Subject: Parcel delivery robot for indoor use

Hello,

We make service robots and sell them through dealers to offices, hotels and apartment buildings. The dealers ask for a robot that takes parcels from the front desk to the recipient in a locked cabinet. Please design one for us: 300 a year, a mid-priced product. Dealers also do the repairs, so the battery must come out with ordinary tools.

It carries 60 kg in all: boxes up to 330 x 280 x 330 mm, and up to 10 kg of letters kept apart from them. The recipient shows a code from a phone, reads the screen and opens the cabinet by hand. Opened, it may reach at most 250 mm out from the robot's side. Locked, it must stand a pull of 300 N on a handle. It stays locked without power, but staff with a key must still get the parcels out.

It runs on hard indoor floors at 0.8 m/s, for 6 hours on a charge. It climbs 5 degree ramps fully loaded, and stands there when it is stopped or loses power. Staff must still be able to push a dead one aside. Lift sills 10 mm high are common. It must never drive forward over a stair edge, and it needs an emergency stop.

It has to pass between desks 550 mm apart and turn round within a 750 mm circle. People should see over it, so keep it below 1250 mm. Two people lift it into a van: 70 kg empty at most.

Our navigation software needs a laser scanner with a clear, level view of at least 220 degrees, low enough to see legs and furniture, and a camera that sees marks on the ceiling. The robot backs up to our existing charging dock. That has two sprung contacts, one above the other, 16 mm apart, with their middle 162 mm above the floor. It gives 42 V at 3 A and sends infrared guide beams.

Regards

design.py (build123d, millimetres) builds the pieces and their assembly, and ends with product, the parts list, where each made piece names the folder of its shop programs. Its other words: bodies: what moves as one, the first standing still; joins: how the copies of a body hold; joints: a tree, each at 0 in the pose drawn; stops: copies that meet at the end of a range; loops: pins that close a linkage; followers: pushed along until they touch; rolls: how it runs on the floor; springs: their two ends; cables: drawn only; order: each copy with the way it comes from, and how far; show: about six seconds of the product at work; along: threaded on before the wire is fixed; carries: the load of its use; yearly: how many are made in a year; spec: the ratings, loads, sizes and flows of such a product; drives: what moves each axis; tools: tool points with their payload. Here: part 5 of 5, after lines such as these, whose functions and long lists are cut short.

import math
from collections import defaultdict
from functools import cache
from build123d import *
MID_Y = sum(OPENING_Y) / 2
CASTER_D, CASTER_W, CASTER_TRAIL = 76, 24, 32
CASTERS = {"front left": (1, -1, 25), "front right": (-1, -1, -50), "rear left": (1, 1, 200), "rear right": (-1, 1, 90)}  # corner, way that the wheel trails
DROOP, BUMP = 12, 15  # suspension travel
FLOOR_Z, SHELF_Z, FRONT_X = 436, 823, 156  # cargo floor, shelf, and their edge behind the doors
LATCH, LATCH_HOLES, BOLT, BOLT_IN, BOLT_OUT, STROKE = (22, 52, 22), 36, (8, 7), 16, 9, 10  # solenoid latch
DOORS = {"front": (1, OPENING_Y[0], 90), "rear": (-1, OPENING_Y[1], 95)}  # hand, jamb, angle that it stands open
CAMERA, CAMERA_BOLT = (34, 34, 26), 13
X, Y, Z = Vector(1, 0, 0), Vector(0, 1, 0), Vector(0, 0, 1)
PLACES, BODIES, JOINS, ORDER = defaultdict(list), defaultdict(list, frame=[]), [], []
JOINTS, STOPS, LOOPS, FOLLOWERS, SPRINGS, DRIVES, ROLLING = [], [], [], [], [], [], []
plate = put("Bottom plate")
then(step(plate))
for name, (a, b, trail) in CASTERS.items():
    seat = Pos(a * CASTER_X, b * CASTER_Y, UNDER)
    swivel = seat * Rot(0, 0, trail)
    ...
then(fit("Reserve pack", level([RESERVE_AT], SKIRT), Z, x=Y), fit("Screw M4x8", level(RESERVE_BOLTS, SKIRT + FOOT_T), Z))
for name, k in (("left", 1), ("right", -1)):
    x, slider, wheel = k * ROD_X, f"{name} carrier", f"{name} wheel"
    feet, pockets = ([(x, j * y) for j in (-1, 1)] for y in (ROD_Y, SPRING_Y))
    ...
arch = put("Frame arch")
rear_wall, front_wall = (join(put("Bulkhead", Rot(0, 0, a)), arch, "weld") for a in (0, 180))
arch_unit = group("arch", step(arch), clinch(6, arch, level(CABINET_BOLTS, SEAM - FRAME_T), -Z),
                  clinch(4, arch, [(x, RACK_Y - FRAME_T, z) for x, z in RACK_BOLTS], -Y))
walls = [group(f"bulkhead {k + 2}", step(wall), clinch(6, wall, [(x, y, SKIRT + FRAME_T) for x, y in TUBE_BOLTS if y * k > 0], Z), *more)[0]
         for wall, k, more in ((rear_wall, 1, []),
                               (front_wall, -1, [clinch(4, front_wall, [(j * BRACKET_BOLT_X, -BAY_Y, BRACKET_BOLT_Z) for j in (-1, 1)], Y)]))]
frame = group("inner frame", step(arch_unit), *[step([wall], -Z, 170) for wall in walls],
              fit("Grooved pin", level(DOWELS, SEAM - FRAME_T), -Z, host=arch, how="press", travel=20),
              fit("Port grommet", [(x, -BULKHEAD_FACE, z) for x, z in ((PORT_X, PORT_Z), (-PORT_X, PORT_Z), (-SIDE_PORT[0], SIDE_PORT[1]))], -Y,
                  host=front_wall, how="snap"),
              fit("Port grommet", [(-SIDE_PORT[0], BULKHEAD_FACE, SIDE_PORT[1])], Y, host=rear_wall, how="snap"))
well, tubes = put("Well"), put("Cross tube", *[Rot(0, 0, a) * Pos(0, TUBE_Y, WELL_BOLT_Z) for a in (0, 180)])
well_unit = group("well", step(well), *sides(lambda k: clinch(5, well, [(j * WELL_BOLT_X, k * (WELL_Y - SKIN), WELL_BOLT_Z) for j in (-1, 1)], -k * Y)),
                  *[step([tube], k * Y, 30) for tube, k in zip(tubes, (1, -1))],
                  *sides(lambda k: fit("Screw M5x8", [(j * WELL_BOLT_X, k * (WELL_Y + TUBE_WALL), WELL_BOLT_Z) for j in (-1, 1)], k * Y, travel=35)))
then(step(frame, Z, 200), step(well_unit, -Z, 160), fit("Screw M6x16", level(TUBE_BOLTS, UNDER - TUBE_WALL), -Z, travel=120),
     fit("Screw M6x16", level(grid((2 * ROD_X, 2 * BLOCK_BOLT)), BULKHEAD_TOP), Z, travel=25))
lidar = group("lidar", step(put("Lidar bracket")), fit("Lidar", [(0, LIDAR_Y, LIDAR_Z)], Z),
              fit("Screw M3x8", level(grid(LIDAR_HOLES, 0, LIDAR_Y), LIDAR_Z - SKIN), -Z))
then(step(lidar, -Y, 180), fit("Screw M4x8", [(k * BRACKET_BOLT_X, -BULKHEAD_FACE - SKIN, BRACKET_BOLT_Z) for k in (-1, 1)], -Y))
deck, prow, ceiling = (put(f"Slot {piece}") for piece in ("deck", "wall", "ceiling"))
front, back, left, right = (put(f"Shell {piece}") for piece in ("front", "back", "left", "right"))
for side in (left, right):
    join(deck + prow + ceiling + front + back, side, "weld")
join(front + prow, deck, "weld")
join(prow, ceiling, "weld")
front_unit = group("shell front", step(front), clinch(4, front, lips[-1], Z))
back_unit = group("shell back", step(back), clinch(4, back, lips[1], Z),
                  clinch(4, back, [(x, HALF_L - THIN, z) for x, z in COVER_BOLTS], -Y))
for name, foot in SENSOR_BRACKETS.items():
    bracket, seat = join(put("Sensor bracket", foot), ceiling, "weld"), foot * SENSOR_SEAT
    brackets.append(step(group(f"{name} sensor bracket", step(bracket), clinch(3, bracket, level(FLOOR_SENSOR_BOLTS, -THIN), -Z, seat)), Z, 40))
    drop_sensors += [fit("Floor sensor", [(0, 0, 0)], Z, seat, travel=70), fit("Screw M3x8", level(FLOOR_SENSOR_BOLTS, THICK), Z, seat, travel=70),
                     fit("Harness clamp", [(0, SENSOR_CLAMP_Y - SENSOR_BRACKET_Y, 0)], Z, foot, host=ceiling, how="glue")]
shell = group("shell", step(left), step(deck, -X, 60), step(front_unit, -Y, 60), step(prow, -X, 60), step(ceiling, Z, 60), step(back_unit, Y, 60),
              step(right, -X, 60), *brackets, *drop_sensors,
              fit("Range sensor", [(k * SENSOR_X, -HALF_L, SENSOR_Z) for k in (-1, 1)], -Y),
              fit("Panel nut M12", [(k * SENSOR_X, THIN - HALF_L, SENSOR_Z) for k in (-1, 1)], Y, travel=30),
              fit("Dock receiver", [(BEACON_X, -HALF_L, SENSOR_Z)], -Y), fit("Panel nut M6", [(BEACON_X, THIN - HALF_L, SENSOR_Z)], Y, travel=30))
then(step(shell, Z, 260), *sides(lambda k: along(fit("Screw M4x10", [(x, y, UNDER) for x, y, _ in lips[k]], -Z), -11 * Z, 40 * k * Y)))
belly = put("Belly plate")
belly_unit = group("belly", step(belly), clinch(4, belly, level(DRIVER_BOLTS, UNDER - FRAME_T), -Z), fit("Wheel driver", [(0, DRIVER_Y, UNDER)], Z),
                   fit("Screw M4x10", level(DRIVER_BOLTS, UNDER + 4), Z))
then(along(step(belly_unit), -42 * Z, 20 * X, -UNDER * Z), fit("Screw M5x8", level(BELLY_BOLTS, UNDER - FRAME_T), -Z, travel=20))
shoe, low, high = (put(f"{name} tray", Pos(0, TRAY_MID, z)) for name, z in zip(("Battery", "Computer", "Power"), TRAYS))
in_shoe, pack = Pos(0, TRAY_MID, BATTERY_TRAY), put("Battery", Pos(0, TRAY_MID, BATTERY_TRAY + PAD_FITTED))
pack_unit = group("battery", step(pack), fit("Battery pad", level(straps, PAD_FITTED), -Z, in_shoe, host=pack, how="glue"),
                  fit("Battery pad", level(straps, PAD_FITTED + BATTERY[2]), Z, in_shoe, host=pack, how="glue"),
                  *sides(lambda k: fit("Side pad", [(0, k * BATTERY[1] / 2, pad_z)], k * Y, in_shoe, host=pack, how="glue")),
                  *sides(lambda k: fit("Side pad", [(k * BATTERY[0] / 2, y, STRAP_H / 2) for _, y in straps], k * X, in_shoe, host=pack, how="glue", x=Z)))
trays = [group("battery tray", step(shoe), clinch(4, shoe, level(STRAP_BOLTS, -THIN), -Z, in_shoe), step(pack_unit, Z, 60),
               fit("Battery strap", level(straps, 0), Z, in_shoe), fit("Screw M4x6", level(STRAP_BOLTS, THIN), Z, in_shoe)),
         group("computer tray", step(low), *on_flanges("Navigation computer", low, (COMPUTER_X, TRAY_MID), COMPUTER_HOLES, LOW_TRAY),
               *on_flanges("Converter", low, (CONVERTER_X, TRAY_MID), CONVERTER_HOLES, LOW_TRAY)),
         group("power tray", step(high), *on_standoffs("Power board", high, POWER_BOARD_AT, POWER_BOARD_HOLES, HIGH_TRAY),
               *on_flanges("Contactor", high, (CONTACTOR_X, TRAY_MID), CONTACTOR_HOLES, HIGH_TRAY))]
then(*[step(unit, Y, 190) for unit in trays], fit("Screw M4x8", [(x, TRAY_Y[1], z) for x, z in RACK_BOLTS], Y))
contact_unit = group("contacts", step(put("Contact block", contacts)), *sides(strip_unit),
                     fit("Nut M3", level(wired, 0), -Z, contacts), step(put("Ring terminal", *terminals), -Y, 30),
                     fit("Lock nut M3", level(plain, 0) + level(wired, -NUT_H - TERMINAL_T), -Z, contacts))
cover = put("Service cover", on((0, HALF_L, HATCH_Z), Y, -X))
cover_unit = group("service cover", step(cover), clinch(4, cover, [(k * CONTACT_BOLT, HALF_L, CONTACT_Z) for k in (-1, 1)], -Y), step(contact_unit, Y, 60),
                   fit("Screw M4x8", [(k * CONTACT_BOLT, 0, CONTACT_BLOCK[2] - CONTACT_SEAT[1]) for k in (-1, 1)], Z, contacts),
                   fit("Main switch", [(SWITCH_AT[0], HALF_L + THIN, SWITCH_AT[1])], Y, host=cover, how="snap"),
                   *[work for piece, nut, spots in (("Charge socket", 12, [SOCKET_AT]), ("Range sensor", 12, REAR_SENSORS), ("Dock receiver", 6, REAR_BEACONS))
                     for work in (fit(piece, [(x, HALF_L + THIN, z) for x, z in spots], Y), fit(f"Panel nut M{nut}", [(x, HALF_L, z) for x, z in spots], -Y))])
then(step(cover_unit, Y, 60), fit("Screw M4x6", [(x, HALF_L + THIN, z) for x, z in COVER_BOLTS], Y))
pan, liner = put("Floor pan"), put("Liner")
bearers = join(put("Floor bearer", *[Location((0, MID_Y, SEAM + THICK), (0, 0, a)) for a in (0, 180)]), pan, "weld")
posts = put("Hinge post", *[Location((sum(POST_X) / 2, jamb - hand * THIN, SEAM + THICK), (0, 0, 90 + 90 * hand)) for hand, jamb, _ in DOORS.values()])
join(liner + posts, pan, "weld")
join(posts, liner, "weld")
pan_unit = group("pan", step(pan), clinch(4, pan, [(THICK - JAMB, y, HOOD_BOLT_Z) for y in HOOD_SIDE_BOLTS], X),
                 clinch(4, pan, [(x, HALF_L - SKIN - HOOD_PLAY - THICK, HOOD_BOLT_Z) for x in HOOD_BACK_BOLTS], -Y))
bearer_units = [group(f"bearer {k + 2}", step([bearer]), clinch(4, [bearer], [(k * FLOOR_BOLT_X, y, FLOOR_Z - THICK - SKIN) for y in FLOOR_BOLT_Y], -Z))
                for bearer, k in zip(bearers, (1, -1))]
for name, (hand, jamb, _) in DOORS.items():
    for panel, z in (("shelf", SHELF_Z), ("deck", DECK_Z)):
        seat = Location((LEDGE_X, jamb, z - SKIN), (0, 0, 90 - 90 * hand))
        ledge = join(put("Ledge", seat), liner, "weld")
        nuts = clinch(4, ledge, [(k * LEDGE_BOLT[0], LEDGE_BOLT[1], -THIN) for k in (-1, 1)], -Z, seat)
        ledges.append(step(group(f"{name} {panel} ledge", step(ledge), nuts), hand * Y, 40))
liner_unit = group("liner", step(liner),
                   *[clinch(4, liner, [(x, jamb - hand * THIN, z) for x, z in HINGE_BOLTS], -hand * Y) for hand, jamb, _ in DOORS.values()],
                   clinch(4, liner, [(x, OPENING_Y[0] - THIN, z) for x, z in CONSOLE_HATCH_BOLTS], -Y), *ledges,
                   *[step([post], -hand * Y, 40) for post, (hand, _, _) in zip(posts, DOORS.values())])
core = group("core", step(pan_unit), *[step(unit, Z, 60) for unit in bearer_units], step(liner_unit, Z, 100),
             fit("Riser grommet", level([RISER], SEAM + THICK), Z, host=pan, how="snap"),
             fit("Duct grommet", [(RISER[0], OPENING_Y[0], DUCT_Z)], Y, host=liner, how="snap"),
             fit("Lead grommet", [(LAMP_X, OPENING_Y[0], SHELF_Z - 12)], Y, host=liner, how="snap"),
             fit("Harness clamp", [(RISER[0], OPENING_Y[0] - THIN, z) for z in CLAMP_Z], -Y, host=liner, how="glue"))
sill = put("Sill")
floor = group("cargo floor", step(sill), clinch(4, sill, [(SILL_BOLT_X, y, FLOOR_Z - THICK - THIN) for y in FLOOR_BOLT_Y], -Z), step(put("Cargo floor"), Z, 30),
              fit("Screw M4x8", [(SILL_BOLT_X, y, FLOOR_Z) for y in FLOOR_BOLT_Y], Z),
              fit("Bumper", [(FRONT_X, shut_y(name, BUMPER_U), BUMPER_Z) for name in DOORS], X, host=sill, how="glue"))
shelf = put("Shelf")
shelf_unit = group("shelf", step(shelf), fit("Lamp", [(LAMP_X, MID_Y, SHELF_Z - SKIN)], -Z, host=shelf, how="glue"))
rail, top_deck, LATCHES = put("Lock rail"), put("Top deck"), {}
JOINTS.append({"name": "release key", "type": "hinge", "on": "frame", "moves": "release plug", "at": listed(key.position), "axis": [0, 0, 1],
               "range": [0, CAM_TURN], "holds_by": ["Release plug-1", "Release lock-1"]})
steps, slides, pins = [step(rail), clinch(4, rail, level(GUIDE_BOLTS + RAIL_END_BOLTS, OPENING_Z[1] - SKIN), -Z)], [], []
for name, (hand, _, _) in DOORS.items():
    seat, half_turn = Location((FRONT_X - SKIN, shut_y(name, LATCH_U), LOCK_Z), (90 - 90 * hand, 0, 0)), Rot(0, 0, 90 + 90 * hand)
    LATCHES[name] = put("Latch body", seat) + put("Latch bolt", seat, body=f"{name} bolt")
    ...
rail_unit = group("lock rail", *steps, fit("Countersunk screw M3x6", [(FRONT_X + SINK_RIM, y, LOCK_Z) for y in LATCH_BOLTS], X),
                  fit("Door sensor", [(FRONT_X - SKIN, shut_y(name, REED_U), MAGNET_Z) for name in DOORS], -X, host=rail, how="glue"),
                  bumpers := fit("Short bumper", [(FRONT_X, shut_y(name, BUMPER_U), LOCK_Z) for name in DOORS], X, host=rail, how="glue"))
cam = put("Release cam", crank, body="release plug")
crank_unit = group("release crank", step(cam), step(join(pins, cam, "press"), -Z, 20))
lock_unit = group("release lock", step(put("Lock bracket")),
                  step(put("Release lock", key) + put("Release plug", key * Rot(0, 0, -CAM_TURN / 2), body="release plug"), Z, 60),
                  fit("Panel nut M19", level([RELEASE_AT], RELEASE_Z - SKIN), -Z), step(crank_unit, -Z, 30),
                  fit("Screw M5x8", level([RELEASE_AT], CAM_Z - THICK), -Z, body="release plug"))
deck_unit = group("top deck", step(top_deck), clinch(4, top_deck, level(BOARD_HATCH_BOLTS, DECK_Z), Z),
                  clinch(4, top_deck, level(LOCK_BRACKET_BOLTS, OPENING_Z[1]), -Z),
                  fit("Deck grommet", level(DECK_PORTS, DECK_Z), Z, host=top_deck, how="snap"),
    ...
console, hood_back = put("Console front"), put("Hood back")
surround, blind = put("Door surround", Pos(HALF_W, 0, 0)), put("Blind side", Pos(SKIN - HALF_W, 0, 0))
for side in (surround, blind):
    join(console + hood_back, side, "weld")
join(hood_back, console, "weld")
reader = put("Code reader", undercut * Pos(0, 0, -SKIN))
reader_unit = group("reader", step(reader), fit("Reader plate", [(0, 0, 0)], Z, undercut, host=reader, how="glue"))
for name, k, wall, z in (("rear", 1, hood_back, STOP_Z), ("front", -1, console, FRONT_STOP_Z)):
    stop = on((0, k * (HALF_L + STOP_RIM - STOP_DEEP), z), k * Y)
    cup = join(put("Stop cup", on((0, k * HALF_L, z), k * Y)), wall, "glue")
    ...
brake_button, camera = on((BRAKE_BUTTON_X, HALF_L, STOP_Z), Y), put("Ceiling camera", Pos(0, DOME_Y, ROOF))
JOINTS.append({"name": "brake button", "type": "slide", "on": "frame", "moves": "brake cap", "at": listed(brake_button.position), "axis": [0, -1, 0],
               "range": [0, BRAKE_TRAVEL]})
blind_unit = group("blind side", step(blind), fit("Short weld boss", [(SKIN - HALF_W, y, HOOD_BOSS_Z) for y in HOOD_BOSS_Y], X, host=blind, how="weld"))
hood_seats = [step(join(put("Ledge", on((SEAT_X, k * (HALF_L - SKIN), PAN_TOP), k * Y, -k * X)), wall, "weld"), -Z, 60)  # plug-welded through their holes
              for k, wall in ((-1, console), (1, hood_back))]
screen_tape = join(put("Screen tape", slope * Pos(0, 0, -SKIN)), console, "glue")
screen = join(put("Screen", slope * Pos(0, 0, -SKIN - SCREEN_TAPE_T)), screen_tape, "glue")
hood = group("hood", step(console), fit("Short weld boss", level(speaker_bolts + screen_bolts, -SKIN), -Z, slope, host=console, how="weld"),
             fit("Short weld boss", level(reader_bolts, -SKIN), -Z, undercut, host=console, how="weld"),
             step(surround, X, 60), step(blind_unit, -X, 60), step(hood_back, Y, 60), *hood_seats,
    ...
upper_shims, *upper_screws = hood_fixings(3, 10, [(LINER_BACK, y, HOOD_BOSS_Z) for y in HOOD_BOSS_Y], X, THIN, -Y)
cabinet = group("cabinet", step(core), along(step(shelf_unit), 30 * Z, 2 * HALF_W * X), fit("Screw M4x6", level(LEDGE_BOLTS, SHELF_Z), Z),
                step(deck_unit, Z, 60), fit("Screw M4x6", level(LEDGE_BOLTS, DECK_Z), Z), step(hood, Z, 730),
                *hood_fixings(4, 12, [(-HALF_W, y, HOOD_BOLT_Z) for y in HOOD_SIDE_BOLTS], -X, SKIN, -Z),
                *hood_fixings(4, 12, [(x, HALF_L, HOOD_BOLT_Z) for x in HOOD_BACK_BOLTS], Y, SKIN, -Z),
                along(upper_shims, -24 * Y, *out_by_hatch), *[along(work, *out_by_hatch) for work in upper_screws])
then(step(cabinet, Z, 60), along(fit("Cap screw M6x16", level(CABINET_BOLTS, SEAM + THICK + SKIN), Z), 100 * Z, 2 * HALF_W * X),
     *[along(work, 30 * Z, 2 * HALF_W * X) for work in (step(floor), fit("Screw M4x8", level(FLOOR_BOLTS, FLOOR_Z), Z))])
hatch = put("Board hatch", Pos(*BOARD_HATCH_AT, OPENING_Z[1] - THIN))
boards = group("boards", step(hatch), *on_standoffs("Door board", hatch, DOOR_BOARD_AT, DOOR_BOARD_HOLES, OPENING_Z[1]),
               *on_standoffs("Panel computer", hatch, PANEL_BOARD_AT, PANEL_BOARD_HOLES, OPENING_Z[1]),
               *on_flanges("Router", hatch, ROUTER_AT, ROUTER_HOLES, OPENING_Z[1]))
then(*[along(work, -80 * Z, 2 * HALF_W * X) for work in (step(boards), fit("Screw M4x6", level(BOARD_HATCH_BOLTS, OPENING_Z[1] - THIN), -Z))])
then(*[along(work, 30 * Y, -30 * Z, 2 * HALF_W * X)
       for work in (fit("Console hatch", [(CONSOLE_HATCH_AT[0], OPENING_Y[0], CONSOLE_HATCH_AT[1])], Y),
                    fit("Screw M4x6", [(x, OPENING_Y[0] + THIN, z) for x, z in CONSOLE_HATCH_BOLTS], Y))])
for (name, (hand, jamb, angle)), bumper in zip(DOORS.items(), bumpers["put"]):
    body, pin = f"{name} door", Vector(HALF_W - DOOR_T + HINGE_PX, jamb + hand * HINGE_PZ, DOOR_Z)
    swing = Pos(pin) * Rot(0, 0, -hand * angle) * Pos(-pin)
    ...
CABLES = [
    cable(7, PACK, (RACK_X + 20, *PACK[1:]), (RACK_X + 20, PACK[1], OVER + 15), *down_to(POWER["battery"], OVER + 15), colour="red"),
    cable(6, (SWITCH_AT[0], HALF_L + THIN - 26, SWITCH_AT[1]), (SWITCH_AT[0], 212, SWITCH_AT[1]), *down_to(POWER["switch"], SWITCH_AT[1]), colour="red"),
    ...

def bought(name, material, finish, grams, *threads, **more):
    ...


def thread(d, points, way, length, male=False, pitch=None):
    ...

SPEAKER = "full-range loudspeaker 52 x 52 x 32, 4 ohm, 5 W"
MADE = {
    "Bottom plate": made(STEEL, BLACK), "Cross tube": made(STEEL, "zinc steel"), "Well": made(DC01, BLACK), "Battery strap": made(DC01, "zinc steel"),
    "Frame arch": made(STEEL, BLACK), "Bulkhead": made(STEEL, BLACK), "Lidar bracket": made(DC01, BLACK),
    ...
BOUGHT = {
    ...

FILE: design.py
    "Touch glass": bought("self-adhesive capacitive touch glass for a 7 inch panel, 182 x 100, black border, flat lead, 5 V", "glass", "black plastic", 85),
    "Panel computer": bought("Android panel board 12 V 6 W with amplifier", "FR4", "blue", 90),
    "Speaker frame": bought(SPEAKER, "zinc steel", "zinc steel", 67), "Speaker magnet": bought(SPEAKER, "hard ferrite", "black ferrite", 37),
    "Speaker cone": bought(SPEAKER, "paper", "black paper", 1.4, flexible=True),
    "Speaker terminals": bought(SPEAKER, "tinned brass on fibre board", "tin", 0.4),
    "Speaker gasket": bought("self-adhesive foam ring 51 x 46 x 10", "foam", "black foam", 0.4),
    "Code reader": bought("QR code reader module 5 V 1 W, USB", "ABS", "black plastic", 40),
    "Ceiling camera": bought("infrared navigation camera 5 V 2 W, USB", "ABS", "black plastic", 50,
                             thread(3, [(k * CAMERA_BOLT, 0, 0) for k in (-1, 1)], Z, 7)),
    "Door sensor": bought("self-adhesive reed switch 24 x 12 x 7, 0.5 A", "ABS", "white plastic", 4),
    "Lamp": bought("self-adhesive LED light bar 12 V 3 W, amber, 340 long", "PC", "#ffc21a plastic", 40),
}
RUN = 700
SHUT = {f"{name} door": -angle for name, (_, _, angle) in DOORS.items()}
TRAILING = {f"{name} swivel": 90 - trail for name, (_, _, trail) in CASTERS.items()}

product = {
    "name": "Indoor parcel delivery robot",
    "yearly": 300,
    "pieces": {**{name: {"folder": name.lower().replace(" ", "_"), **piece} for name, piece in MADE.items()}, **BOUGHT},
    "bodies": BODIES,
    "joins": JOINS,
    "joints": JOINTS,
    "stops": STOPS,
    "loops": LOOPS,
    "followers": FOLLOWERS,
    "springs": SPRINGS,
    "drives": DRIVES,
    "rolls": {"along": [0, -1, 0], "wheels": ROLLING},
    "tools": [{"on": "Cargo floor-1", "at": [0, MID_Y, FLOOR_Z], "payload_kg": 60}],
    "carries": [{"on": ["Cargo floor-1"], "newtons": 590}, {"on": ["Shelf-1"], "newtons": 100}],
    # Battery, 37 V (42 V full), 25 A: battery lead, 15 A fuse on the power board, main switch.
    #   Drives, 37 V, 12 A peak: DC contactor, closed after a precharge; drive lead, wheel driver, which takes its orders by CAN.
    #     One lead to each hub motor carries phases, Hall sensors and encoder.
    #   Control, 12 V, 3 A, from the step-down on the power board: two brakes (1 A each to lift, 0.3 A held; a lead each), the contactor's coil (0.25 A),
    #     the two floor sensors and 5 V.
    #   Two stop buttons in series: one contact of each takes 12 V off the driver's stop input; the other takes it off the contactor's coil, the precharge
    #     and both brakes.
    #   Reserve pack, 12 V, 3 A fuse, kept full with 12 mA: while the flush brake button is held, it lifts both brakes (2 A, for 20 minutes in all), so that a
    #     stopped or dead robot can be pushed. It needs neither battery, main switch nor controller; while the stop circuit is live, the button does nothing.
    #   The power board's controller reports by USB. It reads stop button, brake button, battery, strips and socket, and the drives' rail, which shows
    #     a welded contactor. It feeds and reads the four range sensors, three dock receivers and two floor sensors, each on a plug of its own.
    #   Charging, 42 V, 3 A: contact strips or socket, blocking diode, fuse, battery. A charger in the socket holds the contactor open.
    #   Converter, 12 V, 10 A, of which 5.4 A are drawn at most:
    #     navigation computer (1.7 A), which gives 5 V and USB to lidar and ceiling camera, and has Ethernet to the router;
    #     harness to the door board (3.7 A, fuse 5 A), which switches both latches (0.6 A each) and both lamps (0.25 A each), reads the door sensors and the
    #     green button, and feeds the router (0.25 A) and the panel computer (1.7 A with screen, speakers and code reader), which has Ethernet to the router.
    # On each board, plugs of different voltage or duty are of different kinds
    # Leads to the hatches, the belly plate and the service cover have a hand's length of slack, and are drawn taut
    "cables": CABLES,
    "order": ORDER,
    "show": [{"light": True, "move": {"front latch": STROKE, "rear latch": STROKE}, "seconds": 0.3},
             {"move": SHUT, "seconds": 1.2},
             {"move": {"front latch": 0, "rear latch": 0, **TRAILING}, "seconds": 0.6},
             {"move": {"roll": RUN, **{f"{name} caster": round(math.degrees(2 * RUN / CASTER_D)) for name in CASTERS}}, "seconds": 2},
             {"move": {"left suspension": BUMP, "right suspension": BUMP}, "seconds": 0.3},
             {"move": {"left suspension": 0, "right suspension": 0, "front latch": STROKE, "rear latch": STROKE}, "seconds": 0.4},
             {"move": {name: 0 for name in SHUT}, "seconds": 1.2}],
    "spec": {"size": [None, 540, 1130], "grams": 61000, "volts": 37, "watts": 55, "run_hours": 6},
}
